Inspection, security and research teams need to carry instruments and tools over kerbs, rubble, ramps and soft ground where a wheeled trolley stops. They need a battery-powered tracked robot base that takes their own equipment on its top, supplies it with power and drives by radio or from a host computer.

The base is sold through dealers, who mount the customer's equipment and do repairs with ordinary hand tools. Wheels, tracks and fuses must therefore be replaceable without sending the robot back. It works outdoors, in rain and mud, often near people. Its emergency stop must cut the drive and hold the robot on a slope even if the software has failed. Charging must not need the battery to come out.

The maker is a small sheet-metal and welding shop. Dedicated tooling makes sense for it only where a piece is needed in the thousands each year.

| Need | Target or limit |
|---|---|
| Quantity | 100 a year |
| Payload, fixed on top | 300 kg |
| Running time, level ground | 3 h |
| Supply; total drive power | 48 V; 3 kW |
| Top speed | at least 1.2 m/s |
| Slope, sustained | 25° empty, 12° with full payload |
| Turning | on the spot, with full payload |
| Step | at least 100 mm |
| Ground clearance between the tracks | at least 175 mm |
| Length x width x height | at most 1650 x 1050 x 750 mm |
| Mass without payload | at most 375 kg |
| Weather | IP44, −10 to 40 °C |
| Outlets for the payload | 12, 19, 24 and 48 V DC; CAN |

**Design reasoning**

I size everything at the limits: 375 kg of robot and 300 kg of payload, so 675 kg or 6,620 N. With a rolling resistance of 5%, a 12° slope fully loaded asks 6,620 x (0.208 + 0.049) = 1,700 N from the two tracks. A 25° slope empty asks 1,720 N. Turning on the spot is harder. With 1.0 m of track on the ground, 0.72 m between the tracks and a friction of 0.7, each track must pull 0.7 x 6,620 x 1.0 / (4 x 0.72) = 1,610 N, plus 165 N of rolling.

**Pull against speed**

A sprocket of 10 teeth at 70.5 mm pitch has a pitch radius of 112 mm. The slopes then need about 97 N m at each sprocket and the loaded turn about 199 N m. The power target gives two 1,500 W servo motors of 4.8 N m at 3,000 rpm. Through 25:1 at 94% each gives 112 N m continuously and 280 N m at peak, and the track runs at 2 rev/s x 705 mm = 1.41 m/s. A ratio of 45:1 would make the loaded turn continuous duty, but speed would fall to 0.8 m/s. I keep 25:1 and accept that turning on the spot fully loaded is short-time work.

The hull is 520 mm wide inside, 507 mm between the wall doublers. Two motors in line across it take 470 mm before any gearbox, so each motor lies lengthwise behind a right-angle gearbox with a hollow output.

The track's pull must stay off the gears. At peak it is 2,500 N, plus two strands at 500 N, so 3,500 N, acting 54.5 mm outside the outer of two 6207 bearings that stand 35 mm apart. That bearing sees 3,500 x 89.5 / 35 = 8.9 kN, against a static rating of about 15 kN. The 35 mm shaft bends at 191 N m / 4,210 mm³ = 45 MPa. The bearings sit in a flanged housing on the doubled wall, and a 4.76 mm plate ties the two gearboxes together so that the pull does not bend the hull's sides.

**Six wheel pairs that must share the load**

Fixed axles are simplest, but over a ridge one axle a side would carry 3,310 N. Springs under every wheel share the load, but the hull then sinks with the payload, and I have only 20 mm of clearance to spare. I choose a mixture. The middle two pairs on each side hang on an unsprung balancing bogie, which fixes the hull's height. A sprung main arm at each end carries the next pair, and an end arm jointed to it carries the last.

The inner shocks have 47 N/mm and almost no preload, so their wheels yield and the bogie takes its share. The end shocks must hold the end wheels down against the track. Their coil has 8 mm wire, a 42 mm mean diameter and six active turns: 91 N/mm, 1,180 N at ride height and 3,090 N at full bump. Shear there is 8 x 3,090 x 42 / (π x 8³) = 645 MPa, against about 880 MPa for chrome-silicon wire at rest. Curvature raises it to about 835 MPa, and the fatigue life at that is still to be worked out. With the main arm at rest, the end wheel moves 19 mm down and 32 mm up. At ride height its shock presses it down with 1,180 x 64 / 100 = 755 N. Backing up a 12° slope fully loaded tightens the front strand to 1,350 N, which lifts with 1,350 x sin 61° = 1,180 N, so the front wheels rise. Climbing forward tightens the steeper rear strand instead, and the rear wheels rise. The end shocks need stronger springs, or the track's guidance with those wheels up must be proved.

When end wheels rise, they free track. A plain screw adjuster would let it go slack and jump the wheels. So the idler rides on a square slide pushed by a spring of about 680 N with 50 mm of travel, and I estimate that the worst bump uses 38 mm. That leaves 12 mm for a stretched track; beyond it the stop slot must be longer, or the track changed. The M12 bolt sets the spring's seat, and a stem inside the spring stops the idler after 2 mm when the track pulls hard. Acetal liners guide the slide.

The sprocket stands high at the front, so above 56 mm from the ground the tread is a straight ramp of about 61°. A 100 mm step edge meets that ramp.

**Frame, hull and payload**

Each side frame is a pair of 4.76 mm S235 plates 55 mm apart, laser-cut with tabs and slots so that it locates itself for welding. Pivot holes are reamed in line after welding. Three solid 28.6 mm bars of S355 join the frames under the hull. If one bar end carries a quarter of the loaded robot, the track's middle lies 145 mm outside the hull's bolt: 1,655 N x 145 mm = 240 N m. At the bolt hole, the weakest section, that is 106 MPa. Turning on the spot can add 1,160 N of side friction at the ground, 210 mm below the bar, which makes 483 N m and 214 MPa. For S235 that is close to the yield, 225 MPa at this thickness, and a bar that gives way lets the hull and its payload down beside people. The bars are therefore S355, whose 345 MPa at this thickness is 1.6 times the stress, at a slightly higher price. Fatigue at the tapped hole isn't in that sum and has to be calculated, and the bars must still be tested in a loaded turn.

The hull is mostly 3 mm sheet, cut, folded and welded. The outer shell is 1.5 mm and carries no payload. One post's 370 N at the edge of the long opening, 105 mm in from the roof's edge, would put about 670 MPa in a strip of roof 150 mm wide. Instead, eight M8 posts stand on a frame of 31.75 x 3 mm square tube that rests on ledges inside the hull. The rails are its most stressed pieces: with all the payload on the four middle posts, 736 N x 249 mm = 183 N m, which at a post's hole is about 107 MPa, against a yield of 235 MPa. The posts pass through the long hatch, so it stays closed and sealed under the payload.

At 100 robots a year, folding, welding and turning suit nearly everything. The 32 wheels are the exception. Road wheels, rollers and idlers are all alike, which makes 3,200 a year, enough for a die. They are cast in aluminium with draft, turned at bore and rim, and given moulded rubber tyres. The grille, lamp surrounds and red corners are faceted and few, so they are printed in PA12.

I buy the tracks, motors, gearboxes, shocks, bearings, shoulder screws, battery, drivers and switchgear.

**Power and the stop**

The pack is 48 V, 40 Ah, or 1,920 Wh, which allows 640 W over three hours. Level travel fully loaded at 1.2 m/s takes 6,620 x 0.05 x 1.2 = 400 W at the tracks, about 500 W from the pack. The rest feeds the electrics and a light payload supply.

Battery cable is 35 mm² as far as the contactor and 16 mm² to each driver. The driver, lamp and front aerial cables run in tied lanes along the floor, clear of the gearboxes. The drivers bolt to thick pads on the hull's walls, because the closed hull has no fan. The payload sockets have different numbers of poles, so no plug fits the wrong one.

The stop button's two contacts, in series, feed the contactor's coil, the drivers' torque-off inputs and their brake supply, so it needs no firmware. Each brake holds 10 x 25 = 250 N m at the sprocket, while 25° fully loaded needs 157 N m.

**Putting it together**

The side frames are welded, joined by the bars and coated. Then come the bogies, arms, shocks, tensioners and wheels, and the hull is bolted on from inside. Gearmotors drop in from above, and the bearing housings and sprockets enter from the sides. The tracks go on with the idlers drawn back and the outer wheels off. Electrics, battery, deck frame, trim, shell and fenders follow. Every axle screw draws outward, so a dealer can change a wheel with the hull in place. The fuse block lies partly under the short hatch's opening, and the main fuse is reached through it at a slant.

**Check**

- Quantity: met; only the wheels and tyres need a die or a mould.
- Payload 300 kg: met by the sums above when standing or driving straight on even ground; the jolts of kerbs and rubble must be added to them before release; to be proof-loaded.
- Three hours: to be tested; slopes and heavy use of the outlets shorten it.
- 48 V and 3 kW: met.
- Speed: met, 1.41 m/s.
- Slopes: met in torque, 97 of 112 N m; the heat of a long climb in the closed hull is to be tested. Above about 14.5° fully loaded is short-time duty.
- Turning on the spot, loaded: to be tested. The torque is within the peak, 199 of 280 N m, but the motors' heat, the pack's continuous 120 A at full speed and the stress in the cross bars limit it.
- Step: to be tested.
- Clearance: met, 195 mm under the cross bars; only the ends of the wheels' axle screws and their nuts hang lower, within 7 mm of each track's inner edge.
- Size: met, 1,452 x 917 x 680 mm; about 1,485 mm long with the idlers right out.
- Mass: met; the design figure is 310 kg, and the stock sheet gauges now drawn bring it to about 333 kg.
- IP44 and −10 to 40 °C: to be tested, above all the heat in the closed hull. LiFePO4 cells mustn't be charged below 0 °C, so the pack needs a heater, or the buyer must be asked for a frost-free place to charge.
- Outlets and CAN: met, with 12 V 10 A, 19 V 6 A, 24 V 10 A, 48 V 15 A and a CAN socket for the host.
- Radio or host control: wired for both; the control board's firmware isn't there yet and must be written.
- Stop and brakes: met by the circuit and the sum above; to be tested on a slope.

Some weak spots are my own trade-offs. The battery charges in place, but the payload must come off to lift it out. Fully loaded, going down close to 30°, I estimate that the bogie unloads and the robot dips onto its front wheels. This stays open: either the front shocks become stiffer, or the buyer, not yet asked, agrees to a limit for loaded descents. The class 12.9 shoulder screws are blackened, not zinc-plated, and greased when fitted: electroplating can embrittle them, and even zinc flake could jam an f9 shoulder in its wheel bearings, where it may have only 0.01 mm to spare. Blackening alone hardly keeps rust off, so the dealer must grease the axle screws' shoulders afresh at every wheel change, and those of the pivot screws, which a wheel change leaves in place, at every track change.

design.py (build123d, millimetres) builds the pieces and their assembly, and ends with product, the parts list, where each made piece names the folder of its shop programs. Its other words: bodies: what moves as one, the first standing still; joins: how the copies of a body hold; joints: a tree, each at 0 in the pose drawn; stops: copies that meet at the end of a range; loops: pins that close a linkage; couples: gears, screws, belts and cables; followers: pushed along until they touch; rolls: how it runs on the floor; springs: their two ends; cables: drawn only; order: each copy with the way it comes from, and how far; show: about six seconds of the product at work; along: threaded on before the wire is fixed; carries: the load of its use; yearly: how many are made in a year; spec: the ratings, loads, sizes and flows of such a product; drives: what moves each axis; tools: tool points with their payload. Part 1 of 4:

FILE: design.py
"""Tracked obstacle-crossing chassis. x forward, y to the left, z up; the origin is on the ground under the bogie pivots."""
import functools
import math
from collections import defaultdict

from build123d import *


# ---------------------------------------------------------------- stock gauges and inside bend radii
SKIN, SHEET, FENDER, HULL, PLATE, THICK, DISC = 1.52, 1.9, 2.66, 3.04, 4.76, 6.35, 12.7
SKIN_R, SHEET_R, HULL_R, PLATE_R = 2, 2, 3.2, 5
CLEAR = {3: 3.4, 4: 4.5, 5: 5.5, 6: 6.6, 8: 9, 10: 10.5, 12: 13.5}  # clearance holes, ISO 273
PITCH = {3: 0.5, 4: 0.7, 5: 0.8, 6: 1, 8: 1.25, 10: 1.5, 12: 1.75, 16: 2}
CLINCH = {3: (4.2, 6.3, 1.5), 4: (5.4, 7.9, 2), 5: (6.4, 8.7, 2), 6: (8.7, 11, 4)}  # self-clinching nuts: shank, body, height
SEAM = 0.2  # gap at a welded seam, and play of a part in a cut hole

# ---------------------------------------------------------------- track and wheels
TRACK_Y, TRACK_W, BELT, LUG_H, LINKS, TRACK_PITCH = 360, 170, 21.4, 14, 44, 70.5
LUG_BASE, LUG_TOP, LUG_SKEW, LUG_END = 32, 15, 22, 13
HORN_H, HORN_BASE, HORN_TOP, HORN_IN, HORN_OUT = 30, 27, 17, 10, 30
WINDOW_L, WINDOW_W = 38, 18  # the sprocket's teeth pass through these
WHEEL_D, WHEEL_W, TYRE, SQUEEZE = 150, 40, 4, 0.4  # the tyres press so far into the track
WHEEL_Z, WHEEL_PITCH = 110, 200
WHEEL_Y = 55.5  # middle of a wheel from the middle of its track
RIM_BORE, HUB_D, HUB_W, DISH, SECTORS, SECTOR_ANGLE, WEB, DRAFT, CAST_R = 134, 57, 34, 8, 5, 28, 4, 3, 1
BEARING_D, BEARING_W, AXLE_D, BEARING_GAP, SHOULDER_D = 47, 14, 20, 2, 42  # ball bearing 6204
SEAT_PRESS = 0.02  # N7 seats for outer rings, P9 seats for keys
SLEEVE_D, SLEEVE_L = 28, 2 * (WHEEL_Y - BEARING_GAP / 2 - BEARING_W)
AXLE_HALF = WHEEL_Y + BEARING_GAP / 2 + BEARING_W  # outer face of the outermost bearing
AXLE_L, PIVOT_L = 140, 65  # shoulder screws ISO 7379, 20 x M16: an axle's nut clamps the bearings, a pivot's nut seats on the shoulder
SHOULDER_HEAD, SHOULDER_THREAD, SHOULDER_NECK = (30, 14), 22, (13.2, 4.8)
ROLLER, IDLER, SPROCKET = (242, 321), (-566, 293), (570, 298)

# ---------------------------------------------------------------- side frames and suspension
FORK, EYE_FORK = 55, 24.6  # between the side plates; between the plates that hold a shock's eye
FRAME_W = FORK + 2 * PLATE
FRAME_L, FRAME_TOP, FRAME_HEEL = 798, 270, 193
FRAME_EDGE = FRAME_TOP - THICK
PIVOT_X, PIVOT_Z, ELBOW_X, EYE_R = 204, 143, 400, 22
ARCH_Z, ARCH_X = 206, (102, 305)
BAR, BAR_X, BAR_BOLT_Y = 28.575, (-365, 0, 365), 215  # cross bars
GUSSET_L, GUSSET_H = 50, 36
ACCESS_D, TONGUE_X, TONGUE_W = 18, (-495, 422), 46  # the rear tongue carries the idler's slide
TAB_SLOTS = (-180, -333)
TOP_TABS, TOP_TAB_L = (40, 190, 340), 24
TAB_H, WEB_TAB_Z, TIE_Z, TIE_H = 10, 207, 185, 18
WEB_X, WEB_BOTTOM = (-42, 42), 174
BOSS_D, BUSH_D, BUSH_L, BUSH_FLANGE, BUSH_WALL = 34, 23, 16.5, 30, 1.5  # flanged composite bush 20 x 23
BOSS_L = FORK - 2 * BUSH_WALL - 0.8  # room for weld pull and coat
BOGIE_TOP, BOGIE_FLAT, BOGIE_EYE = 162, 48, 26
BOGIE_RANGE = [-15, 15]
SHOCK_L = 125  # between the eyes, under the empty robot
ARM_SHOCK, END_SHOCK = (((x, z), (x + SHOCK_L * math.sin(math.radians(lean)), z - SHOCK_L * math.cos(math.radians(lean)))) for x, z, lean in ((293, 237, 31), (411, 243, 24)))  # upper and lower eye
EYE_HOLE, EYE_W, EYE_D, LUG_R = 8.4, 24, 20, 11
SHOCK_BODY, SHOCK_ROD, SHOCK_SEAT, SPRING_TOP = 24, 10, 48, 18
SHOCKS = {  # sag and bump are the strokes to the damper's own stops, which end the arms' travel
    "Shock": dict(sag=0, bump=16, outside=47, wire=6, coils=4, fitted=76, free=77, rate=47),  # next to no preload, so that its wheel yields under the load and the bogie takes its share
    "End shock": dict(sag=12, bump=21, outside=50, wire=8, coils=6, fitted=88, free=101, rate=91),  # the thicker, longer coil holds the end wheel down against the track's pull and bears the full bump
}

# ---------------------------------------------------------------- tensioner
SLIDE, SLIDE_WALL, SLIDE_PLAY, SLIDE_TAIL, SLIDE_NOSE = 44.45, 3, 1.2, 26, -169
HOUSING_X, HOUSING_L, HOUSING_W = -109, 290, 112
HOUSING_SCREWS = [(-138 - 58.5 * k, y) for y in (-46, 46) for k in range(5)]
LINER_SCREW_X, LINER_SCREW_Z = [-254 - 24.5 * k for k in range(6)], 297
LINER, LINER_PLAY = (272, 38, 5), 0.8  # acetal strips that guide the slide sideways
TENSION_HEAD_X, TENSION_L, TENSION_OUT = -29, 200, 50
TENSION_Z = FRAME_TOP + SLIDE / 2
PLUNGER_X, PLUNGER_D, PLUNGER_HEAD, PLUNGER_STEM, RECOIL = TENSION_HEAD_X - TENSION_L, 37, 12, 22, 2
TAKE_UP = dict(wire=4.5, outer=36, active_coils=15.5, free_length=179, fitted_length=100)  # 8.6 N/mm and 680 N, which is 500 N in the track
PUSH_X, PLUG_WELD = PLUNGER_X - PLUNGER_HEAD - TAKE_UP["fitted_length"], 10
TENSION_BACK = SLIDE_NOSE - (HOUSING_X - DISC)
STOP_PIN_X, STOP_PIN_D = -415, 8  # it stays behind the push plate with the slide right out
STOP_SLOT = (STOP_PIN_X + (TENSION_OUT + TENSION_BACK) / 2 - 1, TENSION_OUT - TENSION_BACK + STOP_PIN_D + 2, STOP_PIN_D + 2)  # middle, length, width

# ---------------------------------------------------------------- hull (inside faces)
HALF, FLOOR, RIM, LAP = 260, 227, 448, 22
BAR_Z = FLOOR - HULL - BAR / 2
NOSE_TOP, NOSE_FOOT, KNEE, NOSE_HALF, BEVEL = 749, 692, 284, 208, 48
TAIL, TAIL_FOOT, TAIL_KNEE = -638, -590, 290
REAR = -599  # the rear wall stands under the roof's lip
WALL_Y = HALF + 2 * HULL  # outside of the upper walls
LEDGE_Y, DECK_BOLT_Y = 226, 239
FRONT_X, FRONT_LEAN = 677, 4.6  # bulkhead behind the grille
SEAL_GAP, SEAL_PRESS, SEAL_T, SEAL_H = 2, 1.2, 3, 10  # foam between the end walls and the shell
STAY_X, STAY_H, STAY_Y, STAY_SCREWS, STAY_DROP = (395, -320), 33, 425, (300, 355), 10  # one under each wing of a fender
RIB_W, RIB_Z = 30, (375, 605)
DECK, DECK_WALL, BEAM_X, BEAM_L, RAIL_Y, PAYLOAD_X = 31.75, 3, (-369, 280), 498, 136, (-270, -120, 30, 180)
DECK_GUSSET_H, DECK_GUSSET_IN = 80, (DECK - PLATE) / 2  # under the inner side of each beam, beside its clinch nut
POST_D, POST_H, POST_HOLE, POST_TAP = 18, 9, 14, 20  # payload posts, M8, which stand just proud of the long hatch
POST_SEAL = (28, 15, 4)  # outside, bore, thickness

# ---------------------------------------------------------------- shell
ROOF_Z, CROWN_X, ROOF_R, ROOF_HALF, CHAMFER_H = 673.5, -525, 22500, 250, 22.5
ROOF_REAR, ROOF_CORNER, ROOF_FRONT, ROOF_NOSE, LIP_OUT = -602, 693, 744, 170, 9.5
ROLL_X = (-588, 680)
SHELL_BOTTOM, SHELL_REAR, SHELL_GAP = 452, -607, 1.5  # the gap each side takes up weld pull and coats
SHELL_Y = WALL_Y + SHELL_GAP  # inside of the shell
SHELL_SCREW_X, SHELL_SCREW_DROP, SHELL_EAR = (-170, 40, 250), 7, 20  # in the shade of the fenders
RIVET_NUT = (9, 13, 16)  # M6, closed: body, head, length once set; the head fills the gap
NOTCH_FRONT = [(600, SHELL_BOTTOM), (552, 514), (315, 525), (300, 506)]
NOTCH_REAR = [(-220, 523), (-240, 553), (-397, 560), (-478, SHELL_BOTTOM)]
HATCHES = {"Long": (-42, 600), "Short": (-476, 160)}  # middle, length
HATCH_W, HATCH_R, HATCH_LAP, HATCH_GAP = 330, 25, 20, 2
GASKET, GASKET_W, GASKET_IN = 3, 5, 2  # soft EPDM foam, squeezed to the gap at 5 kPa
MAGNET, MAGNET_ROWS = (25, 10, HATCH_GAP), {"Long": (-260, 0, 260), "Short": (0,)}
CUP, CUP_WALL, FINGER_SLOT = (52, 84, 22), 3, (22, 64)  # a closed grip near each hatch's rear edge
PEG_D, PEG_H = 9, 10
CAP_X, CAP_HALF, CAP_Z, CAP_TOP, CAP_TAB, CAP_SCREW_Y, CAP_SCREW_Z = -693.5, 245, (464, 585), 649, 26, 249, (505, 595)
FENDER_Y, FENDER_Z, FENDER_RISE, FENDER_FALL, FENDER_R = 456, 496, 1.5, 9, 12
FENDER_ROOT = SHELL_Y + SKIN + 1
FENDER_KNEE, FENDER_EDGE, FENDER_TUCK, FENDER_OPEN_Y, KEY_HOLE = 316, 276, 9, 357, 22
FENDER_FLANGE = [(275, 556), (-176, 595)]
FENDER_FRONT = dict(root=412, shoulder=(568, 272), knee=(678, 414), edge=(646, 451), opening=246)
FENDER_REAR = dict(root=-358, shoulder=(-518, -224), knee=(-644, -378), edge=(-611, -415), opening=-200)

# ---------------------------------------------------------------- front trim
TRIM_WALL, TRIM_GAP, TRIM_PILOT, TRIM_BOSS = 3, 0.6, 3.4, 11
TRIM_TOP, TRIM_WAIST, TRIM_POINT = (179, 606), (225, 532), (181, 496)  # y, z of the corners where grille, lamp and red corner meet
LAMP_FACE, LAMP_BEVEL = [(702, 269, 610), (753, 179, 606), (699.5, 269, 532)], 4
LAMP_WINDOW = [(259, 599), (197, 597), (230, 542), (259, 542)]
LAMP_THROAT = LAMP_WINDOW[:2] + [(228, 546), (259, 546)]
LAMP_AT, LAMP_SCREWS, LENS, LENS_AT = (240, 577), [(190, 602), (228, 538)], 3, 8
RED_FACE, RED_R = [(702, 271, 528), (694, 271, 451), (740, 225, 522)], 2
RED_TIP, RED_SCREWS = 757, [(240, 472), (222, 508)]
GRILLE_X, GRILLE_DEPTH, GRILLE_HALF, GRILLE_WING_X, GRILLE_Z = 750, 12, 182, 726, (507, 598)
CELL_W, CELL_H, CELL_WALL = 17.5, 18.2, 1.6
GRILLE_SCREWS = [(y, z) for y in (-120, 120) for z in (503, 604)]
FASCIA_X = (750, 753)

# ---------------------------------------------------------------- track drive, from the sprocket inward
TEETH, ROOT_R, TIP_R, TOOTH_ROOT, TOOTH_TIP = 10, 106, 131, 28, 17
SPOKES, SLOT_R, SLOT_ANGLE, SLOT_W, LIGHT_R, LIGHT_D, BOLT_R, PILOT_D = 8, 80, 17, 18, 51, 16, 61, 60
HUB_FLANGE_D, HUB_FLANGE, HUB_NOSE_D, HUB_NOSE, HUB_PILOT = 138, 12, 50, 16, 18
SHAFT_D, STUB_D, COLLAR_D, COLLAR = 35, 30, 44, 8
MAIN_D, MAIN_W, MAIN_GAP, SEAL_W = 72, 17, 18, 8  # ball bearing 6207, shaft seal 50 x 72 x 8
CARRIER_D, CARRIER_FLANGE_D, CARRIER_FLANGE, SPIGOT_D, CARRIER_BOLT_R = 88, 138, 12, 85, 57.5
GEARBOX, RATIO = 120, 25
GEARBOX_FACE = HALF - THICK
GEARBOX_Y = GEARBOX_FACE - GEARBOX / 2
BRIDGE_BOLTS, BRIDGE_HOLE = [(x, GEARBOX_Y + y) for x in (-45, 45) for y in (-45, 15)], 12
CARRIER_IN, CARRIER_OUT = GEARBOX_FACE - 4, 326
MAIN_Y = 262  # inner face of the inner bearing
HUB_IN = MAIN_Y + 2 * MAIN_W + MAIN_GAP
HUB_FACE = TRACK_Y - DISC / 2
HUB_OUT = HUB_FACE + HUB_PILOT
SHAFT_IN, SHAFT_OUT, SHAFT_TAP = 165, HUB_OUT - 1, 26
KEYS = {"inner": (8, 7, 50, 4, 205), "outer": (10, 8, 40, 5, 347)}  # DIN 6885 A: width, height, length, depth in the shaft, y
MOTOR_X, MOTOR_FLANGE, MOTOR_BODY, MOTOR_L, MOTOR_PILOT, MOTOR_PCD, MOTOR_SHAFT = 410, 130, 120, 235, 110, 145, 22

# ---------------------------------------------------------------- electrics
BATTERY, BATTERY_X = (390, 228, 180), -50
BATTERY_KEY, BATTERY_KEY_Y = (6, 20, 60), -80  # a rib on its rear end, which passes beside the tray's short flange
SEAT_WALL, SEAT_FLARE, SEAT_PLAY = 24, (12, 20), 2.5
STRAP_W, STRAP_GAP, STRAP_PAD, STRAP_POST_X, STRAP_POST_D = 44, 4.3, (48, 40, 6), 222, 15.875
TRAY_X, TRAY_FOOT, TRAY_HALF, TRAY_Z = (-552, -318), 30, 220, 252
TRAY_STUDS = [(x, y) for x in (TRAY_X[0] - 18, TRAY_X[1] + 18) for y in (-140, 140)]
DRIVER, DRIVER_AT, DRIVER_HOLES = (170, 100, 48), (30, 350), [(x, z) for x in (-77, 77) for z in (-35, 35)]
BRAKING, BRAKING_AT, BRAKING_HOLES = (270, 60, 30), (355, 52), (-142, 142)  # resistors on the tub's floor
ON_TRAY = {  # x, y and half the distance between the two screws, which lie along y
    "Main fuse": [(-345, -56, 50)], "Minus bar": [(-345, 70, 48)], "Contactor": [(-420, -170, 36)], "Precharge resistor": [(-510, -184, 28)], "Precharge relay": [(-345, -170, 24)],
    "Fuse block": [(-420, -60, 46)], "Converter 24 V": [(-505, -100, 40)], "Converter 19 V": [(-505, 0, 40)], "Converter 12 V": [(-505, 100, 40)], "Converter control": [(-418, 50, 40)],
}
BOARD, BOARD_AT, BOARD_HOLES, STANDOFF = (90, 110, 1.6), (-415, 160), [(x, y) for x in (-40, 40) for y in (-50, 50)], 10
BOARD_PLUGS = {  # x, y, JST series and number of poles
    "supply": (-38, -39, "VH", 2), "precharge": (-36, -30.5, "PH", 2), "coil": (-36, -18.5, "XH", 5), "stop": (-38, -1.5, "VH", 4), "meter": (-36, 14.5, "XH", 4), "host": (-36, 27.5, "XH", 3), "receiver": (-36, 38, "PH", 3),
    "battery": (36, -38.5, "XH", 4), "right driver": (36, -22, "XH", 6), "right lamp": (36, -7, "XH", 2), "charger": (36, 3, "PH", 4), "left lamp": (36, 13, "XH", 2), "left driver": (36, 28, "XH", 6),
}
RECEIVER, RECEIVER_AT = (46, 26, 14), (-510, 192)
PANEL_Z, ISOLATOR_Y, SOCKET_FLAT = 380, -185, 9
SOCKETS = {"24 V": (-100, 3), "48 V": (-50, 2), "19 V": (0, 5), "charge": (50, 4), "12 V": (100, 7), "host": (150, 9)}  # y and number of poles: each takes its own plug only
STOP_Y, STOP_HOLE, METER_Y, METER_HOLE = -120, 22.3, 0, 52.4
GLAND_Z, GLAND_HOLE = 520, 12.2
AERIAL_AT, AERIAL_Y, AERIAL_HOLE = (0, 520), -205, 6.5  # one stands behind the grille, the other outside on the rear cap
DROP_X, LOOM_Y, DRIVER_LANE, NOSE_LANE, TIE_MOUNT = -272, 176, 239.5, 108, (28, 28, 4)

UP = (Align.CENTER, Align.CENTER, Align.MIN)
DOWN = (Align.CENTER, Align.CENTER, Align.MAX)
X, Y, Z = Vector(1, 0, 0), Vector(0, 1, 0), Vector(0, 0, 1)


def tan(degrees):
    return math.tan(math.radians(degrees))


def on_circle(r, degrees):
    return r * math.cos(math.radians(degrees)), r * math.sin(math.radians(degrees))


def roof_z(x):
    """Height of the roof's inside."""
    return ROOF_Z - ROOF_R + math.sqrt(ROOF_R**2 - (x - CROWN_X) ** 2)


def roof_plane(x, lift=0):
    """The plane that touches the roof's inside at x, raised by lift."""
    return Plane((x, 0, roof_z(x)), x_dir=(roof_z(x) - ROOF_Z + ROOF_R, 0, CROWN_X - x), z_dir=(x - CROWN_X, 0, roof_z(x) - ROOF_Z + ROOF_R)).offset(lift)


def onto(plane, point, way):
    """Where the line through point along way meets the plane."""
    point = Vector(point)
    return point + way * ((plane.origin - point).dot(plane.z_dir) / way.dot(plane.z_dir))


def through(a, b, c, out):
    """The plane through three points, looking toward out."""
    normal = (Vector(b) - Vector(a)).cross(Vector(c) - Vector(a))
    return Plane(a, z_dir=normal if normal.dot(Vector(out)) > 0 else -normal)


CHAMFER_W = math.hypot(SHELL_Y - ROOF_HALF, CHAMFER_H)
BULKHEAD = Plane((FRONT_X, 0, SHELL_BOTTOM), x_dir=Y, z_dir=(1, 0, -tan(FRONT_LEAN)))  # its front face
DECK_SLOPE = (roof_z(BEAM_X[1]) - roof_z(BEAM_X[0])) / (BEAM_X[1] - BEAM_X[0])
DECK_PLANE = Plane((BEAM_X[0], 0, roof_z(BEAM_X[0])), x_dir=(1, 0, DECK_SLOPE), z_dir=(-DECK_SLOPE, 0, 1)).offset(-DECK - 0.2)  # top of the walls' ledges
DECK_SPAN = math.hypot(1, DECK_SLOPE) * (BEAM_X[1] - BEAM_X[0])
CAP_MOUTH = REAR - SKIN
CAP_SLOPE = Plane(((CAP_X + CAP_MOUTH) / 2, 0, (CAP_Z[1] + CAP_TOP) / 2), x_dir=Y, z_dir=(CAP_Z[1] - CAP_TOP, 0, CAP_MOUTH - CAP_X))
FRONT_ROOF = roof_z(onto(BULKHEAD, (0, 0, roof_z(FRONT_X)), X).X - SHEET)  # the roof's inside over the bulkhead


def under_shell(inset, drop):
    """The y of a point that lies drop below the roof and inset inside the shell's chamfer."""
    return ROOF_HALF + (drop * (SHELL_Y - ROOF_HALF) - inset * CHAMFER_W) / CHAMFER_H


def end_wall_top(roof):
    """The upper corners (y, z) of an end wall, on its left side."""
    return [(WALL_Y - SEAM, roof - CHAMFER_H - 1.6 * SEAL_GAP), (under_shell(SEAL_GAP, SEAL_GAP), roof - SEAL_GAP)]


def fender_z(x, y):
    """Height of a fender's underside."""
    return FENDER_Z - x * tan(FENDER_RISE) - (y - FENDER_ROOT) * tan(FENDER_FALL)


def shell_screws():
    """x and z of the screws that hold the shell's sides."""
    return [(x, fender_z(x, FENDER_ROOT) - SHELL_SCREW_DROP) for x in SHELL_SCREW_X]


def post_seats():
    """Where the payload posts stand on the deck's rails, the right rail's first."""
    return [DECK_PLANE.location * Pos(DECK_SPAN / 2 + x - sum(BEAM_X) / 2, y, DECK) for y in (-RAIL_Y, RAIL_Y) for x in PAYLOAD_X]


def on_bulkhead(y, z, ahead=0):
    return Plane(onto(BULKHEAD, (0, y, z), X), x_dir=Y, z_dir=BULKHEAD.z_dir).offset(ahead)


# ================================================================ features
def folded(facets, t, r, out):
    """Sheet metal from the corners of its flat faces. Each facet is bent, with inside radius r, from the first earlier one that shares an edge with it;
    other shared edges are seams. The metal lies on that side of the first facet to which out points."""
    facets = [[Vector(p) for p in facet] for facet in facets]
    normal = lambda f: sum((a.cross(b) for a, b in zip(f, f[1:] + f[:1])), Vector()).normalized()
    shared = lambda f, g: [(i, j) for i in range(len(f)) for j in range(len(g)) if (f[i - 1] - g[j]).length + (f[i] - g[j - 1]).length < 1e-6]
    if normal(facets[0]).dot(Vector(out)) < 0:
        facets[0].reverse()
    setback, bends = [[0] * len(f) for f in facets], []
    for k, child in enumerate(facets[1:], 1):
        if not any(shared(f, child) for f in facets[:k]):
            child.reverse()
        for count, (p, i, j) in enumerate([(p, i, j) for p in range(k) for i, j in shared(facets[p], child)]):
            n, m, along = normal(facets[p]), normal(child), (facets[p][i] - facets[p][i - 1]).normalized()
            sense, angle = math.copysign(1, m.dot(along.cross(n))), n.get_angle(m)
            setback[p][i] = setback[k][j] = SEAM if count else (r if sense > 0 else r + t) * tan(angle / 2)
            bends += [] if count else [(p, i, k, j, n, along, sense, angle)]
    corners = []
    for f, back in zip(facets, setback):
        inward = [normal(f).cross(f[i] - f[i - 1]).normalized() for i in range(len(f))]
        corners.append([p + (a * (s - u * a.dot(b)) + b * (u - s * a.dot(b))) / (1 - a.dot(b) ** 2) for p, a, b, s, u in zip(f, inward, inward[1:] + inward[:1], back, back[1:] + back[:1])])
    solids = [Solid.extrude(Face(Wire.make_polygon(c)), normal(f) * t) for c, f in zip(corners, facets)]
    for p, i, k, j, n, along, sense, angle in bends:
        start = corners[p][i - 1]
        axis = Axis(start - n * (r if sense > 0 else -r - t), along * sense)
        ends = [(corner - start).dot(along) for corner in (start, corners[p][i], corners[k][j], corners[k][j - 1])]
        section = lambda a, b, r0, r1: Wire.make_polygon([axis.position + along * u + n * sense * v for u, v in ((a, r0), (b, r0), (b, r1), (a, r1))])
        if abs(ends[0] - ends[2]) + abs(ends[1] - ends[3]) < 0.01:
            solids.append(Solid.revolve(Face(section(*ends[:2], r, r + t)), angle, axis))
        else:  # the bend's ends run askew
            ring = Solid.revolve(Face(section(min(ends) - 1, max(ends) + 1, r, r + t)), angle + 20, axis).rotate(axis, -10)
            sections = [section(ends[0] + (ends[2] - ends[0]) * s / 4, ends[1] + (ends[3] - ends[1]) * s / 4, r / 2, r + 2 * t).rotate(axis, angle * s / 4) for s in range(5)]
            solids.append((ring & Solid.make_loft(sections)).solid())
    return solids[0].fuse(*solids[1:]).clean()


def strip(section, width, t, r, out, across=Y):
    """A folded strip of one section, given as (x, z) across Y or as (y, z) across X."""
    points = [Vector(a, 0, b) if across == Y else Vector(0, a, b) for a, b in section]
    return folded([[a - across * width / 2, b - across * width / 2, b + across * width / 2, a + across * width / 2] for a, b in zip(points, points[1:])], t, r, out)


def outline(points, plane=Plane.XY, radius=0):
    """A closed outline as a face, its corners rounded."""
    face = Face(Wire.make_polygon([plane.from_local_coords(p) for p in points]))
    face = face if face.normal_at().dot(plane.z_dir) > 0 else -face
    return face.fillet_2d(radius, face.vertices()) if radius else face


def turned(*profile):
    """A round body about Z from (radius, z) corners."""
    return Solid.revolve(outline(profile, Plane.XZ), 360, Axis.Z)


def ring(outer, inner, length, lead=0.5, lead_in=0.5):
    """A sleeve that stands on z = 0, chamfered at both ends."""
    a, b = inner / 2, outer / 2
    return turned((a, lead_in), (a + lead_in, 0), (b - lead, 0), (b, lead), (b, length - lead), (b - lead, length), (a + lead_in, length), (a, length - lead_in))


def tapped(d, depth):
    """A blind tapped hole from z = 0 down, with the tap drill's run-out and point."""
    core, deep = round(d - PITCH[d], 1) / 2, depth + 3 * PITCH[d]
    return turned((0, 0), (d / 2, 0), (d / 2, -depth), (core, -depth), (core, -deep), (0, -deep - core * tan(31)))


def link(*eyes):
    """A lever's outline round its eyes (x, y, radius), given anticlockwise."""
    edges, tangents = [], []
    for a, b in zip(eyes, eyes[1:] + eyes[:1]):
        turn = math.degrees(math.atan2(b[1] - a[1], b[0] - a[0]) - math.acos((a[2] - b[2]) / math.dist(a[:2], b[:2])))
        tangents.append(turn)
        edges.append(Edge.make_line(*(Vector(e[:2]) + Vector(on_circle(e[2], turn)) for e in (a, b))))
    for eye, start, end in zip(eyes, tangents[-1:] + tangents, tangents):
        edges.append(Edge.make_three_point_arc(*(Vector(eye[:2]) + Vector(on_circle(eye[2], start + (end - start) % 360 * s)) for s in (0, 0.5, 1))))
    return Face(Wire(edges))


def rolled(lift, t, x0, x1, width):
    """A sheet that follows the roof's arc from x0 to x1, lift above its inside."""
    start, sweep = roof_plane(x0, lift), roof_plane(x0).z_dir.get_angle(roof_plane(x1).z_dir)
    section = Wire.make_polygon([start.from_local_coords(p) for p in ((0, -width / 2, 0), (0, width / 2, 0), (0, width / 2, t), (0, -width / 2, t))])
    return Solid.revolve(Face(section), sweep, Axis((CROWN_X, 0, ROOF_Z - ROOF_R), Y))


def faceted(planes, wall=0):
    """What lies ahead of the bulkhead and behind all the planes, less a wall."""
    body = Solid.make_box(300, 300, 120, on_bulkhead(0, RIM - 50))
    for plane in planes:
        body = body.split(plane.offset(-wall), Keep.BOTTOM)
    return body


def mirrored(piece):
    with BuildPart() as other:
        add(piece.mirror(Plane.XZ))
    return other.part


def both(points):
    return [*points, *[(-a, b) for a, b in points]]


# ================================================================ hull
def carrier_bolts():
    return [on_circle(CARRIER_BOLT_R, 60 * k) for k in range(6)]


def make_tub():
    foot, top, lap = NOSE_FOOT - BEVEL, NOSE_TOP - BEVEL, FRONT_X - 20
    side = [(TAIL_FOOT - 5, FLOOR), (foot, FLOOR), (foot, KNEE), (top, RIM), (lap, RIM), (lap, RIM + LAP), (REAR, RIM + LAP), (REAR, RIM + HULL), (TAIL - HULL, RIM + HULL), (TAIL - HULL, TAIL_KNEE - 2)]
    edge = [(NOSE_FOOT, NOSE_HALF), (foot + 6.5, HALF - 7), (foot, HALF - 7), (foot, HALF), (side[0][0], HALF)]
    floor = [(x, -y) for x, y in edge[::-1]] + edge
    with BuildPart() as tub:
        add(folded([[(x, y, FLOOR) for x, y in floor], *([(x, y, z) for x, z in side] for y in (-HALF, HALF))], HULL, HULL_R, -Z))
        with BuildSketch(Plane.XZ):
            with Locations(SPROCKET):
                Circle(SPIGOT_D / 2 + SEAM)
                with Locations(carrier_bolts()):
                    Circle(CLEAR[8] / 2)
        extrude(amount=WALL_Y, both=True, mode=Mode.SUBTRACT)
        with Locations([(x, y, FLOOR) for x in BAR_X for y in (-BAR_BOLT_Y, BAR_BOLT_Y)]):
            Hole(CLEAR[12] / 2, 10)
    return tub.part


def bevelled_plate(top, bottom):
    """A front plate between two (x, z) levels, with its corners bent back to the tub's sides."""
    edge = lambda side, corner: [Vector(x - BEVEL * corner, side * (HALF if corner else NOSE_HALF), z) for x, z in (top, bottom)]
    with BuildPart() as plate:
        add(folded([edge(1, 0) + edge(-1, 0)[::-1], *(edge(s, 0) + edge(s, 1)[::-1] for s in (1, -1))], HULL, HULL_R, X))
    return plate.part


def make_nose():
    return bevelled_plate((NOSE_TOP, RIM), (NOSE_FOOT, KNEE))


def make_chin():
    return bevelled_plate((NOSE_FOOT, KNEE - 1), (NOSE_FOOT, FLOOR))


def make_rear_wall():
    half, ear, upright, foot = HALF - SEAM, WALL_Y - SEAM, REAR + HULL, FLOOR + 1.9
    section = [(TAIL_FOOT, foot), (TAIL, TAIL_KNEE), (TAIL, RIM), (upright, RIM)]
    facets = [[(a[0], -half, a[1]), (b[0], -half, b[1]), (b[0], half, b[1]), (a[0], half, a[1])] for a, b in zip(section, section[1:])]
    heel = Vector(TAIL_FOOT, 0, foot) + Vector(TAIL - TAIL_FOOT, 0, TAIL_KNEE - foot).normalized() * 5  # the corners clear the tub's bends
    facets[0] = [(TAIL_FOOT, 4 - half, foot), heel - Y * half, *facets[0][1:3], heel + Y * half, (TAIL_FOOT, half - 4, foot)]
    edge = [(half, RIM), (half, RIM + LAP + 2), (ear, RIM + LAP + 2), *end_wall_top(roof_z(REAR))]
    facets.append([(upright, y, z) for y, z in edge + [(-y, z) for y, z in edge[::-1]]])
    with BuildPart() as wall:
        add(folded(facets, HULL, HULL_R, -X))
        with BuildSketch(Plane.YZ.offset(upright)):
            with Locations([(y, GLAND_Z) for y in (AERIAL_Y, STOP_Y, METER_Y)]):
                Circle(GLAND_HOLE / 2)
            with Locations(both([(CAP_SCREW_Y, z) for z in CAP_SCREW_Z])):
                Circle(CLEAR[5] / 2)
        extrude(amount=-HULL, mode=Mode.SUBTRACT)
        with BuildSketch(Plane.YZ.offset(TAIL)):
            with Locations([(y, PANEL_Z) for y, _ in SOCKETS.values()]):
                Circle(21 / 2 + SEAM / 2)
            with Locations([(y, PANEL_Z - SOCKET_FLAT - SEAM / 2) for y, _ in SOCKETS.values()]):
                Rectangle(21, 5, align=(Align.CENTER, Align.MAX), mode=Mode.SUBTRACT)  # the flat stops the socket turning
            with Locations((ISOLATOR_Y, PANEL_Z)):
                Circle(STOP_HOLE / 2)
        extrude(amount=-HULL, mode=Mode.SUBTRACT)
    return wall.part


@functools.cache
def make_upper_wall_left():
    # its ledge carries the deck frame
    ledge = lambda x, y: onto(DECK_PLANE, (x, y, 0), Z)
    behind = BULKHEAD.offset(-SHEET)
    front, rear = onto(behind, ledge(FRONT_X, WALL_Y), DECK_PLANE.x_dir), ledge(REAR + HULL, WALL_Y)
    side = [(rear.X, WALL_Y, RIM + 2), onto(behind, (0, WALL_Y, RIM + 2), X), front, rear]
    with BuildPart() as wall:
        add(folded([side, [front, rear, rear - Y * (WALL_Y - LEDGE_Y), front - Y * (WALL_Y - LEDGE_Y)]], HULL, HULL_R, -Y))
        with BuildSketch(Plane.XZ.offset(-WALL_Y)):
            with Locations(shell_screws()):
                Circle(RIVET_NUT[0] / 2)
        extrude(amount=HULL, mode=Mode.SUBTRACT)
        with BuildSketch(DECK_PLANE):
            with Locations((0, DECK_BOLT_Y), (DECK_SPAN, DECK_BOLT_Y)):
                Circle(CLINCH[6][0] / 2)
        extrude(amount=-HULL, mode=Mode.SUBTRACT)
    return wall.part


def make_upper_wall_right():
    return mirrored(make_upper_wall_left())


def make_bulkhead():
    # closes the hull behind the grille, with a shelf over the nose
    half, shelf = WALL_Y - SEAM, RIM + SHEET
    at = lambda y, z: onto(BULKHEAD, (0, y, z), X)
    edge = [(NOSE_TOP - BEVEL - 1, half), (NOSE_TOP + HULL, NOSE_HALF + 1)]
    side = [(half, shelf), *end_wall_top(FRONT_ROOF)]
    with BuildPart() as bulkhead:
        add(folded([[at(y, z) for y, z in side + [(-y, z) for y, z in side[::-1]]],
                    [at(half, shelf), *[(x, y, shelf) for x, y in edge], *[(x, -y, shelf) for x, y in edge[::-1]], at(-half, shelf)]], SHEET, SHEET_R, -X))
        for d, places in ((CLEAR[4], both(LAMP_SCREWS + RED_SCREWS) + GRILLE_SCREWS), (CLEAR[10], both([LAMP_AT])), (AERIAL_HOLE, [AERIAL_AT])):
            with Locations([on_bulkhead(*p) for p in places]):
                Hole(d / 2, SHEET)
    return bulkhead.part


def make_fascia():
    y, bottom = TRIM_POINT[0] - 1, RIM + SHEET + 0.1
    fold = lambda s: [(FASCIA_X[0], s * y, bottom), (FASCIA_X[1], s * y, TRIM_POINT[1] - 1)]
    with BuildPart() as fascia:
        add(folded([fold(1) + fold(-1)[::-1], *(fold(s) + [(729, s * (TRIM_WAIST[0] - 2), bottom)] for s in (1, -1))], SHEET, SHEET_R, X))
    return fascia.part


def make_doubler():
    # stiffens the tub's wall under the drive
    with BuildPart() as doubler:
        with BuildSketch():
            RectangleRounded(144, 130, 12)
            Circle(SPIGOT_D / 2 + SEAM, mode=Mode.SUBTRACT)
            with Locations(carrier_bolts()):
                Circle(CLEAR[8] / 2, mode=Mode.SUBTRACT)
        extrude(amount=THICK)
    return doubler.part


def make_drive_bridge():
    # ties the two gearboxes together, so that the tracks' pull cannot bend the tub's walls
    with BuildPart() as bridge:
        with BuildSketch():
            RectangleRounded(GEARBOX, 2 * (BRIDGE_BOLTS[-1][1] + 14), 12)
            with Locations([(x, side * y) for x, y in BRIDGE_BOLTS for side in (-1, 1)]):
                Circle(BRIDGE_HOLE / 2, mode=Mode.SUBTRACT)
        extrude(amount=PLATE)
    return bridge.part


def under_fender(y, drop=0):
    """A point (y, z) below a fender's underside, from its root."""
    return y, (FENDER_ROOT - y) * tan(FENDER_FALL) - drop


def make_fender_stay():
    # a fender's wing rests on it
    with BuildPart() as stay:
        with BuildSketch():
            Polygon((WALL_Y, -STAY_H), (STAY_Y, -STAY_H), under_fender(STAY_Y), (FENDER_ROOT, 0), (WALL_Y, 0), align=None)
            with Locations([under_fender(y, STAY_DROP) for y in STAY_SCREWS]):
                Circle(CLEAR[6] / 2 + 0.2, mode=Mode.SUBTRACT)
        extrude(amount=THICK)
    return stay.part


def make_fender_lug():
    # welded under the fender and screwed to the stay
    a, b = STAY_SCREWS[0] - 12, STAY_SCREWS[1] + 12
    with BuildPart() as lug:
        with BuildSketch():
            Polygon(under_fender(a, 19), under_fender(b, 19), under_fender(b), under_fender(a), align=None)
            with Locations([under_fender(y, STAY_DROP) for y in STAY_SCREWS]):
                Circle(3, mode=Mode.SUBTRACT)
        extrude(amount=THICK)
    return lug.part


def make_wall_rib():
    # backs a fender's stay inside the hull
    (low, high), lap, edge = RIB_Z, RIM + LAP + SEAM, HALF - RIB_W
    with BuildPart() as rib:
        with BuildSketch():
            Polygon((HALF, low), (HALF, lap), (HALF + HULL, lap), (HALF + HULL, high), (HALF - 6, high), (edge, high - 2 * RIB_W), (edge, low + 2 * RIB_W), (HALF - 6, low), align=None)
        extrude(amount=PLATE)
    return rib.part


def make_deck_gusset():
    # props the ledge under a deck beam's foot, and its clipped corner clears the bend; y = 0 is the ledge's underside
    wall, clip = HALF + HULL, HULL_R + 2
    with BuildPart() as gusset:
        with BuildSketch():
            Polygon((LEDGE_Y, 0), (LEDGE_Y, -10), (wall - 6, -DECK_GUSSET_H), (wall, -DECK_GUSSET_H), (wall, -clip), (wall - clip, 0), align=None)
        extrude(amount=PLATE)
    return gusset.part


def make_shell_seal():
    # what stands over an end wall's edge is squeezed by a third; y = 0 is the roof's inside
    foot = CHAMFER_H - 0.6
    side = [(under_shell(inset, drop), -drop) for inset, drop in ((-SEAL_PRESS, -SEAL_PRESS), (-SEAL_PRESS, foot), (SEAL_H, foot), (SEAL_H, SEAL_H))]
    with BuildPart() as seal:
        extrude(outline(side + [(-y, z) for y, z in side[::-1]]), SEAL_T)
    return seal.part

def make_driver_pad():
    # a flat seat that spreads a servo driver's heat into the tub's wall
    with BuildPart() as pad:
        with BuildSketch():
            RectangleRounded(DRIVER[0] + 10, DRIVER[1], 8)
            with Locations(DRIVER_HOLES):
                Circle(2.5, mode=Mode.SUBTRACT)
        extrude(amount=THICK)
    return pad.part


def square_tube(size, wall):
    with BuildSketch() as section:
        RectangleRounded(size, size, 1.5 * wall)
        RectangleRounded(size - 2 * wall, size - 2 * wall, 0.5 * wall, mode=Mode.SUBTRACT)
    return section.sketch


def make_deck_beam():
    with BuildPart() as beam:
        extrude(Plane.XZ * square_tube(DECK, DECK_WALL), BEAM_L / 2, both=True)
        with Locations((0, DECK_BOLT_Y, DECK / 2), (0, -DECK_BOLT_Y, DECK / 2)):
            Hole(CLEAR[6] / 2, DECK)
            Hole(6, DECK / 2)  # lets the screw's head in
    return beam.part


def make_deck_rail():
    with BuildPart() as rail:
        extrude(Plane.YZ * square_tube(DECK, DECK_WALL), (DECK_SPAN - DECK) / 2, both=True)
        with Locations([(x - sum(BEAM_X) / 2, 0, DECK / 2) for x in PAYLOAD_X]):
            Hole(POST_HOLE / 2, DECK)
    return rail.part


def make_deck_post():
    # passes through its rail and is welded underneath; its thread is blind
    head, stem, end = POST_D / 2, (POST_HOLE - SEAM) / 2, -DECK - 4
    with BuildPart() as post:
        add(turned((0, end), (stem - 0.8, end), (stem, end + 0.8), (stem, 0), (head, 0), (head, POST_H - 0.8), (head - 0.8, POST_H), (0, POST_H)))
        with Locations((0, 0, POST_H)):
            add(tapped(8, POST_TAP), mode=Mode.SUBTRACT)
    return post.part


def make_post_seal():
    # sticks under the hatch and hugs its post
    return make_ring(*POST_SEAL)


# ================================================================ shell, hatches, cap and fenders
def hatch_outline(name, inset=0):
    middle, length = HATCHES[name]
    with BuildSketch(roof_plane(middle, -10)) as shape:
        RectangleRounded(length - 2 * inset, HATCH_W - 2 * inset, HATCH_R - inset)
    return shape.sketch


def magnet_places(name):
    return [(HATCHES[name][0] + x, side * (HATCH_W / 2 - HATCH_LAP + MAGNET[1] / 2 + 1)) for x in MAGNET_ROWS[name] for side in (-1, 1)]


def cup_seat(name):
    """On the hatch's underside, just inside the rear edge of its opening."""
    middle, length = HATCHES[name]
    return roof_plane(middle - length / 2 + HATCH_LAP + 4 + CUP[0] / 2, SKIN + HATCH_GAP)


def nose_lip():
    """Upper and lower corners of the roof's front lips, from the outside in."""
    top = [onto(roof_plane(ROLL_X[1]), p, Z) for p in ((ROOF_CORNER, ROOF_HALF), (ROOF_FRONT, ROOF_NOSE))]
    drop = (top[1] - top[0]).cross(-Z).normalized() * LIP_OUT - Z * CHAMFER_H
    slant = top[1] - top[0]
    return top, [top[0] + drop + slant * ((SHELL_Y - top[0].Y - drop.Y) / slant.Y), top[1] + drop + slant * ((TRIM_TOP[0] - top[1].Y - drop.Y) / slant.Y)]


def make_roof():
    flip = lambda points: [Vector(p.X, -p.Y, p.Z) for p in points]
    top, low = nose_lip()
    front, rear = (Vector(x, ROOF_HALF, roof_z(x)) for x in ROLL_X[::-1])
    end = onto(roof_plane(ROLL_X[0]), (ROOF_REAR, ROOF_HALF), Z)
    tail = Vector(SHELL_REAR + SKIN, SHELL_Y, end.Z - CHAMFER_H)
    with BuildPart() as roof:
        add(rolled(0, SKIN, *ROLL_X, 2 * ROOF_HALF))
        add(folded([[front, *top, *flip([top[1], top[0], front])], [top[1], low[1], *flip([low[1], top[1]])], top + low[::-1], flip(top + low[::-1])], SKIN, SKIN_R, Z))
        add(folded([[rear, end, *flip([end, rear])], [end, tail, *flip([tail, end])]], SKIN, SKIN_R, Z))
        for name in HATCHES:
            extrude(hatch_outline(name, HATCH_LAP), 20, mode=Mode.SUBTRACT)
        with Locations(post_seats()):
            Cylinder(POST_SEAL[0] / 2 + 1.5, 20, mode=Mode.SUBTRACT)
    return roof.part


CHAMFER_PLANE = Plane((CROWN_X, ROOF_HALF, ROOF_Z), x_dir=X, z_dir=(0, CHAMFER_H, SHELL_Y - ROOF_HALF))
CHAMFER_R = ROOF_R / CHAMFER_PLANE.z_dir.Z


@functools.cache
def make_chamfer_left():
    flat = lambda x, y, z: CHAMFER_PLANE.to_local_coords(Vector(x, y, z)).to_tuple()[:2]
    upper = [Vector(flat(x, ROOF_HALF, roof_z(x))) + Y * SEAM for x in (ROOF_REAR - SEAM, 0, ROOF_CORNER - 2 * SEAM)]
    lower = [Vector(flat(x, SHELL_Y, roof_z(x) - CHAMFER_H)) - Y * SEAM for x in (SHELL_REAR + SKIN + 0.6, 0, nose_lip()[1][0].X - 2 * SEAM)]
    upper[0] += X * 0.8
    with BuildPart() as chamfer_strip:
        with BuildSketch(Plane(CHAMFER_PLANE.origin, x_dir=CHAMFER_PLANE.y_dir, z_dir=X)):
            with Locations((CHAMFER_W, SKIN / 2)):
                Rectangle(4 * CHAMFER_W, SKIN)
        sheet = revolve(axis=Axis(CHAMFER_PLANE.origin - CHAMFER_PLANE.z_dir * CHAMFER_R, CHAMFER_PLANE.y_dir), revolution_arc=2.5, mode=Mode.PRIVATE)
        add(sheet.rotate(Axis(CHAMFER_PLANE.origin - CHAMFER_PLANE.z_dir * CHAMFER_R, CHAMFER_PLANE.y_dir), -0.3))
        with BuildSketch(CHAMFER_PLANE):
            with BuildLine():
                ThreePointArc(*upper)
                ThreePointArc(*lower)
                Line(upper[0], lower[0])
                Line(upper[2], lower[2])
            make_face()
        extrude(amount=40, both=True, mode=Mode.INTERSECT)
    return chamfer_strip.part


def make_chamfer_right():
    return mirrored(make_chamfer_left())


def make_shell_side():
    top = [(x, roof_z(x) - CHAMFER_H) for x in (SHELL_REAR, 0, onto(BULKHEAD, (0, 0, roof_z(ROOF_CORNER) - CHAMFER_H), X).X - TRIM_GAP)]
    with BuildPart() as side:
        with BuildSketch():
            with BuildLine():
                ThreePointArc(*top)
                Polyline(top[2], (FRONT_X - TRIM_GAP, SHELL_BOTTOM), *NOTCH_FRONT, *NOTCH_REAR, (SHELL_REAR, SHELL_BOTTOM), top[0])
            make_face()
            with Locations([(x, z + SHELL_EAR) for x, z in shell_screws()]):
                SlotCenterToCenter(2 * SHELL_EAR, SHELL_EAR, rotation=90)
            with Locations(shell_screws()):
                Circle(CLEAR[6] / 2 + 0.2, mode=Mode.SUBTRACT)
        extrude(amount=SKIN)
    return side.part


def hatch(name, posts=()):
    middle, length = HATCHES[name]
    with BuildPart() as lid:
        add(rolled(SKIN + HATCH_GAP, SKIN, middle - length, middle + length, HATCH_W + 10))
        extrude(hatch_outline(name), 20, mode=Mode.INTERSECT)
        with BuildSketch(cup_seat(name)):
            with Locations(((CUP[0] - FINGER_SLOT[0]) / 2 - CUP_WALL, 0)):
                RectangleRounded(*FINGER_SLOT, 8)
        extrude(amount=5, both=True, mode=Mode.SUBTRACT)
        for seat in posts:  # the posts locate the hatch
            with Locations(seat):
                Cylinder(POST_D / 2 + 0.75, 4 * POST_H, mode=Mode.SUBTRACT)
    return lid.part


def make_finger_cup():
    # closes the hatch's slot from below, and leaves room to hook the fingers under the sheet
    with BuildPart() as cup:
        with BuildSketch():
            RectangleRounded(*CUP[:2], 8 + CUP_WALL)
        extrude(amount=-CUP[2])
        with BuildSketch():
            RectangleRounded(CUP[0] - 2 * CUP_WALL, CUP[1] - 2 * CUP_WALL, 8)
        extrude(amount=CUP_WALL - CUP[2], mode=Mode.SUBTRACT)
    return cup.part


def make_hatch_peg():
    # enters a corner of the short hatch's opening
    with BuildPart() as peg:
        add(turned((0, 0), (PEG_D / 2, 0), (PEG_D / 2, -PEG_H / 2), (PEG_D / 4, -PEG_H), (0, -PEG_H)))
    return peg.part


def gasket(name):
    middle, length = HATCHES[name]
    with BuildPart() as seal:
        add(rolled(SKIN + HATCH_GAP - GASKET, GASKET, middle - length, middle + length, HATCH_W + 10))
        extrude(hatch_outline(name, GASKET_IN), 20, mode=Mode.INTERSECT)
        extrude(hatch_outline(name, GASKET_IN + GASKET_W), 20, mode=Mode.SUBTRACT)
    return seal.part


def make_long_hatch():
    return hatch("Long", post_seats())


def make_short_hatch():
    return hatch("Short")


def make_long_gasket():
    return gasket("Long")


def make_short_gasket():
    return gasket("Short")


def make_rear_cap():
    half, bottom = WALL_Y - 2, SHELL_BOTTOM + 2
    back = lambda s: [(CAP_X, s * CAP_HALF, z) for z in CAP_Z]
    mouth = lambda s: [(CAP_MOUTH, s * half, z) for z in (bottom, CAP_TOP)]
    facets = [back(1) + back(-1)[::-1], *(back(s) + mouth(s)[::-1] for s in (1, -1))]
    facets += [mouth(s) + [(CAP_MOUTH, s * (half - CAP_TAB), z) for z in (CAP_TOP - CAP_TAB, bottom + CAP_TAB)] for s in (1, -1)]  # tabs
    facets += [[back(1)[k], mouth(1)[k], mouth(-1)[k], back(-1)[k]] for k in (0, 1)]
    with BuildPart() as cap:
        add(folded(facets, SKIN, SKIN_R, -X))
        with BuildSketch(Plane.YZ.offset(CAP_MOUTH)):
            with Locations(both([(CAP_SCREW_Y, z) for z in CAP_SCREW_Z])):
                Circle(CLINCH[5][0] / 2)
        extrude(amount=SKIN, mode=Mode.SUBTRACT)
        with BuildSketch(CAP_SLOPE):  # aerial, stop button and battery meter
            with Locations((AERIAL_Y, 0)):
                Circle(AERIAL_HOLE / 2)
            with Locations((STOP_Y, 0)):
                Circle(STOP_HOLE / 2)
            with Locations((METER_Y, 0)):
                Circle(METER_HOLE / 2)
        extrude(amount=SKIN, mode=Mode.SUBTRACT)
    return cap.part


@functools.cache
def make_fender_left():
    root = FENDER_ROOT
    top = lambda x, y: (x, y, fender_z(x, y))
    f, r = FENDER_FRONT, FENDER_REAR
    facets = [[top(f["root"], root), *[top(x, FENDER_Y) for x in f["shoulder"]], top(f["opening"], FENDER_OPEN_Y), top(r["opening"], FENDER_OPEN_Y), *[top(x, FENDER_Y) for x in r["shoulder"][::-1]], top(r["root"], root)],
              [top(f["root"], root), *[(x, root, z) for x, z in FENDER_FLANGE], top(r["root"], root)]]
    for end in (f, r):
        knee = [(x, FENDER_Y, FENDER_KNEE) for x in end["knee"]]
        facets.append([top(x, FENDER_Y) for x in end["shoulder"]] + knee[::-1])
        facets.append(knee + [(x, FENDER_Y - FENDER_TUCK, FENDER_EDGE) for x in end["edge"][::-1]])  # tucked in only so far that it clears the idler's screw
    lip = through(*facets[-1][:3], Y)
    with BuildPart() as fender:
        add(folded(facets, FENDER, FENDER_R, Z))
        with Locations(Plane(onto(lip, (IDLER[0], 0, IDLER[1]), Y), z_dir=lip.z_dir).offset(FENDER)):
            Hole(KEY_HOLE / 2, FENDER)  # the idler's screw shows here
    return fender.part


def make_fender_right():
    return mirrored(make_fender_left())


# ================================================================ front trim
def slant(a, b, out, gap=TRIM_GAP / 2):
    """The plane along x through two (y, z) corners, set back by half a joint's gap."""
    return through((GRILLE_X, *a), (GRILLE_X, *b), (FRONT_X, *a), out).offset(-gap)


def screw_bosses(places, length):
    return [on_bulkhead(*p) * Solid.make_cylinder(TRIM_BOSS / 2, length) for p in places]


def pilot_holes(places):
    return [on_bulkhead(*p) * Solid.make_cylinder(TRIM_PILOT / 2, 13) for p in places]


def lens_outline(ahead, grow):
    window = outline([BULKHEAD.to_local_coords(on_bulkhead(*p).origin).to_tuple()[:2] for p in LAMP_THROAT], BULKHEAD.offset(ahead))
    return Face(window.outer_wire().offset_2d(grow))


@functools.cache
def make_lamp_surround_left():
    face, (outer, inner) = through(*LAMP_FACE, X), nose_lip()[1]
    planes = [face, Plane(LAMP_FACE[0], z_dir=Y), slant(TRIM_TOP, TRIM_WAIST, -Y), Plane((0, TRIM_TOP[0] + TRIM_GAP, 0), z_dir=-Y), Plane((0, 0, TRIM_WAIST[1] + TRIM_GAP / 2), z_dir=-Z),
              roof_plane(ROLL_X[1], -CHAMFER_H - TRIM_GAP), through(LAMP_FACE[0], LAMP_FACE[1], (outer + inner) / 2 + X, Z),
              through(*(onto(face, Vector(LAMP_FACE[k]) - Y * LAMP_BEVEL, X) for k in (0, 2)), Vector(LAMP_FACE[0]) - X * 1.5 * LAMP_BEVEL, Y)]
    with BuildPart() as surround:
        add(faceted(planes))
        mouth = Face(Wire.make_polygon([onto(face.offset(0.01), (0, *p), X) for p in LAMP_WINDOW]))
        throat = Face(Wire.make_polygon([on_bulkhead(*p, LENS_AT).origin for p in LAMP_THROAT]))
        loft([throat, mouth], ruled=True, mode=Mode.SUBTRACT)
        extrude(lens_outline(0, 1.8), LENS_AT + LENS, dir=BULKHEAD.z_dir, mode=Mode.SUBTRACT)  # rebate for the lens
        add(pilot_holes(LAMP_SCREWS), mode=Mode.SUBTRACT)
    return surround.part


def make_lamp_surround_right():
    return mirrored(make_lamp_surround_left())


def make_lens():
    with BuildPart() as lens:
        extrude(BULKHEAD.to_local_coords(lens_outline(0, 1.5)), LENS, dir=Z)
    return lens.part


@functools.cache
def make_red_corner_left():
    face, bottom = through(*RED_FACE, X), RIM + SHEET + 1
    crease = [onto(face, (0, TRIM_WAIST[0], z), X) for z in (bottom, TRIM_WAIST[1])]
    tip = Vector(RED_TIP, *TRIM_POINT)
    planes = [face, through(*crease, tip, X), Plane(RED_FACE[0], z_dir=Y), Plane((0, 0, bottom), z_dir=-Z), Plane((0, 0, TRIM_WAIST[1] - TRIM_GAP / 2), z_dir=Z),
              slant(TRIM_WAIST, TRIM_POINT, Z), slant(TRIM_POINT, (TRIM_WAIST[0] + 1, bottom), -Z),
              through(RED_FACE[0], RED_FACE[2], onto(through(*LAMP_FACE, X), (0, *TRIM_WAIST), X), Z)]
    with BuildPart() as corner:
        add(faceted(planes))
        fillet(min(corner.edges(), key=lambda edge: (edge.center() - (Vector(RED_FACE[0]) + Vector(RED_FACE[1])) / 2).length), RED_R)
        add(faceted(planes, TRIM_WALL).cut(*screw_bosses(RED_SCREWS, 100)), mode=Mode.SUBTRACT)
        add(pilot_holes(RED_SCREWS), mode=Mode.SUBTRACT)
        extrude(outline([(FRONT_X - 1, bottom), (FRONT_X + 2, bottom), (FRONT_X - 1, bottom + 3)], Plane.XZ), -300, mode=Mode.SUBTRACT)  # clears the bulkhead's bend
    return corner.part


def make_red_corner_right():
    return mirrored(make_red_corner_left())


def make_grille():
    top = nose_lip()[1][1].Z - TRIM_GAP
    edge = [(TRIM_TOP[0] - TRIM_GAP, top), *[(y - TRIM_GAP, z) for y, z in (TRIM_TOP, TRIM_WAIST, TRIM_POINT)]]
    wing = [(GRILLE_X, GRILLE_HALF), (GRILLE_WING_X, TRIM_WAIST[0])]
    plan = [(x, -y) for x, y in wing[::-1]] + wing
    field = [(TRIM_TOP[0] + 1, GRILLE_Z[1]), (TRIM_WAIST[0] - 5, TRIM_WAIST[1]), (TRIM_POINT[0] + 7, GRILLE_Z[0])]
    rows, point = round((GRILLE_Z[1] - GRILLE_Z[0]) / CELL_H), CELL_W / 4
    a, b = (CELL_W - CELL_WALL) / 2, (CELL_H - CELL_WALL * 1.1) / 2
    cell = [(a, b - point / 2), (0, b + point / 2), (-a, b - point / 2), (-a, point / 2 - b), (0, -b - point / 2), (a, point / 2 - b)]
    with BuildPart() as grille:
        extrude(outline(plan + [(x - GRILLE_DEPTH, y) for x, y in plan[::-1]], Plane.XY.offset(RIM)), 200)
        extrude(outline([(GRILLE_X, TRIM_POINT[1]), (FASCIA_X[1] + SHEET, TRIM_POINT[1]), (GRILLE_X, GRILLE_Z[0] - 3)], Plane.XZ), TRIM_POINT[0] - 2, both=True)  # sill
        extrude(outline(edge + [(-y, z) for y, z in edge[::-1]], Plane.YZ), 800, mode=Mode.INTERSECT)
        with BuildSketch(Plane.YZ.offset(FRONT_X)) as cells:
            with Locations([((k + row % 2 / 2) * CELL_W, GRILLE_Z[0] + (row + 0.5) * CELL_H) for row in range(rows) for k in range(-13, 13)]):
                Polygon(*cell, align=None)
            add(outline(field + [(-y, z) for y, z in field[::-1]]), mode=Mode.INTERSECT)
        extrude([f for f in cells.sketch.faces() if f.area > 25], 100, dir=X, mode=Mode.SUBTRACT)
        for y, z in GRILLE_SCREWS:  # posts
            post = on_bulkhead(y, z)
            add(Solid.extrude(Face(Wire.make_circle(TRIM_BOSS / 2, post)), X * (GRILLE_X - GRILLE_DEPTH + 2 - post.origin.X)))
        add(pilot_holes(GRILLE_SCREWS), mode=Mode.SUBTRACT)
    return grille.part


# ================================================================ side frames; plates are drawn flat, with the robot's z as their y
def top_tabs():
    """From where to where the top plate reaches over the side plates: under the tensioner, and at each tab."""
    return [(-FRAME_L / 2, HOUSING_X), *[(x - TOP_TAB_L / 2, x + TOP_TAB_L / 2) for x in TOP_TABS]]


def make_side_plate():
    half, notch = FRAME_L / 2, (BAR + SEAM) / 2
    ear = lambda x, angle: Vector(x, PIVOT_Z) + Vector(on_circle(EYE_R, angle))
    with BuildPart() as plate:
        with BuildSketch():
            with BuildLine():
                ThreePointArc(ear(0, -90), ear(0, -50), ear(0, -10))
                ThreePointArc(ear(0, -10), (ARCH_X[0], ARCH_Z), ear(PIVOT_X, 190))
                ThreePointArc(ear(PIVOT_X, 190), ear(PIVOT_X, 270), ear(PIVOT_X, 350))
                ThreePointArc(ear(PIVOT_X, 350), (ARCH_X[1], ARCH_Z), (BAR_X[2] - notch, FRAME_HEEL))
                Polyline((BAR_X[2] - notch, FRAME_HEEL), (BAR_X[2] - notch, BAR_Z + notch), (BAR_X[2] + notch, BAR_Z + notch), (BAR_X[2] + notch, FRAME_HEEL), (half - 8, FRAME_HEEL))
                RadiusArc((half - 8, FRAME_HEEL), (half, FRAME_HEEL + 8), -8)
                Polyline((half, FRAME_HEEL + 8), (half, FRAME_TOP), (0, FRAME_TOP))
                mirror(about=Plane.YZ)
            make_face()
            with Locations((0, BAR_Z)):
                Rectangle(2 * notch, 2 * notch, mode=Mode.SUBTRACT)
            with Locations((0, PIVOT_Z), *both([(PIVOT_X, PIVOT_Z)])):
                Circle(AXLE_D / 2, mode=Mode.SUBTRACT)  # reamed in line after welding
            for a, b in top_tabs():
                with Locations(((a + b) / 2, FRAME_TOP)):
                    Rectangle(b - a + 2 * SEAM, 2 * THICK, mode=Mode.SUBTRACT)
            with Locations((0, TIE_Z), *both([(PIVOT_X, WEB_TAB_Z)])):
                Rectangle(PLATE + 2 * SEAM, TAB_H + 2 * SEAM, mode=Mode.SUBTRACT)
            with Locations(both([ARM_SHOCK[0]])):
                Circle(ACCESS_D / 2, mode=Mode.SUBTRACT)
            with Locations([(x, 233) for x in TAB_SLOTS]):
                Rectangle(4, 8, mode=Mode.SUBTRACT)
        extrude(amount=PLATE)
    return plate.part


def make_top_plate():
    with BuildPart() as plate:
        with BuildSketch():
            Rectangle(FRAME_L, FORK)
            with Locations((sum(TONGUE_X) / 2, 0)):
                RectangleRounded(TONGUE_X[1] - TONGUE_X[0], TONGUE_W, 3)
            with Locations((HOUSING_X - HOUSING_L / 2, 0)):
                RectangleRounded(HOUSING_L, HOUSING_W, 3)
            with Locations([(x, 0) for x in TOP_TABS]):
                Rectangle(TOP_TAB_L, FRAME_W)
        extrude(amount=THICK)
        with Locations(HOUSING_SCREWS):
            Hole(3, 2 * THICK)
        with Locations((STOP_PIN_X, 0)):
            Hole(STOP_PIN_D / 2, 2 * THICK)
    return plate.part


def make_web():
    # the bogie's stop
    with BuildPart() as web:
        Box(FORK, FRAME_EDGE - WEB_BOTTOM, PLATE, align=(Align.CENTER, Align.MIN, Align.CENTER))
    return web.part


def tabbed(bottom, top, tab):
    """A plate between the side plates, whose tabs end flush in their slots."""
    with BuildPart() as plate:
        with BuildSketch():
            with Locations((0, (bottom + top) / 2)):
                Rectangle(FORK, top - bottom)
            with Locations((0, tab)):
                Rectangle(FRAME_W, TAB_H)
        extrude(amount=PLATE)
    return plate.part


def make_tabbed_web():
    return tabbed(WEB_BOTTOM, FRAME_EDGE, WEB_TAB_Z)


def make_tie():
    return tabbed(TIE_Z - TIE_H / 2, TIE_Z + TIE_H / 2, TIE_Z)
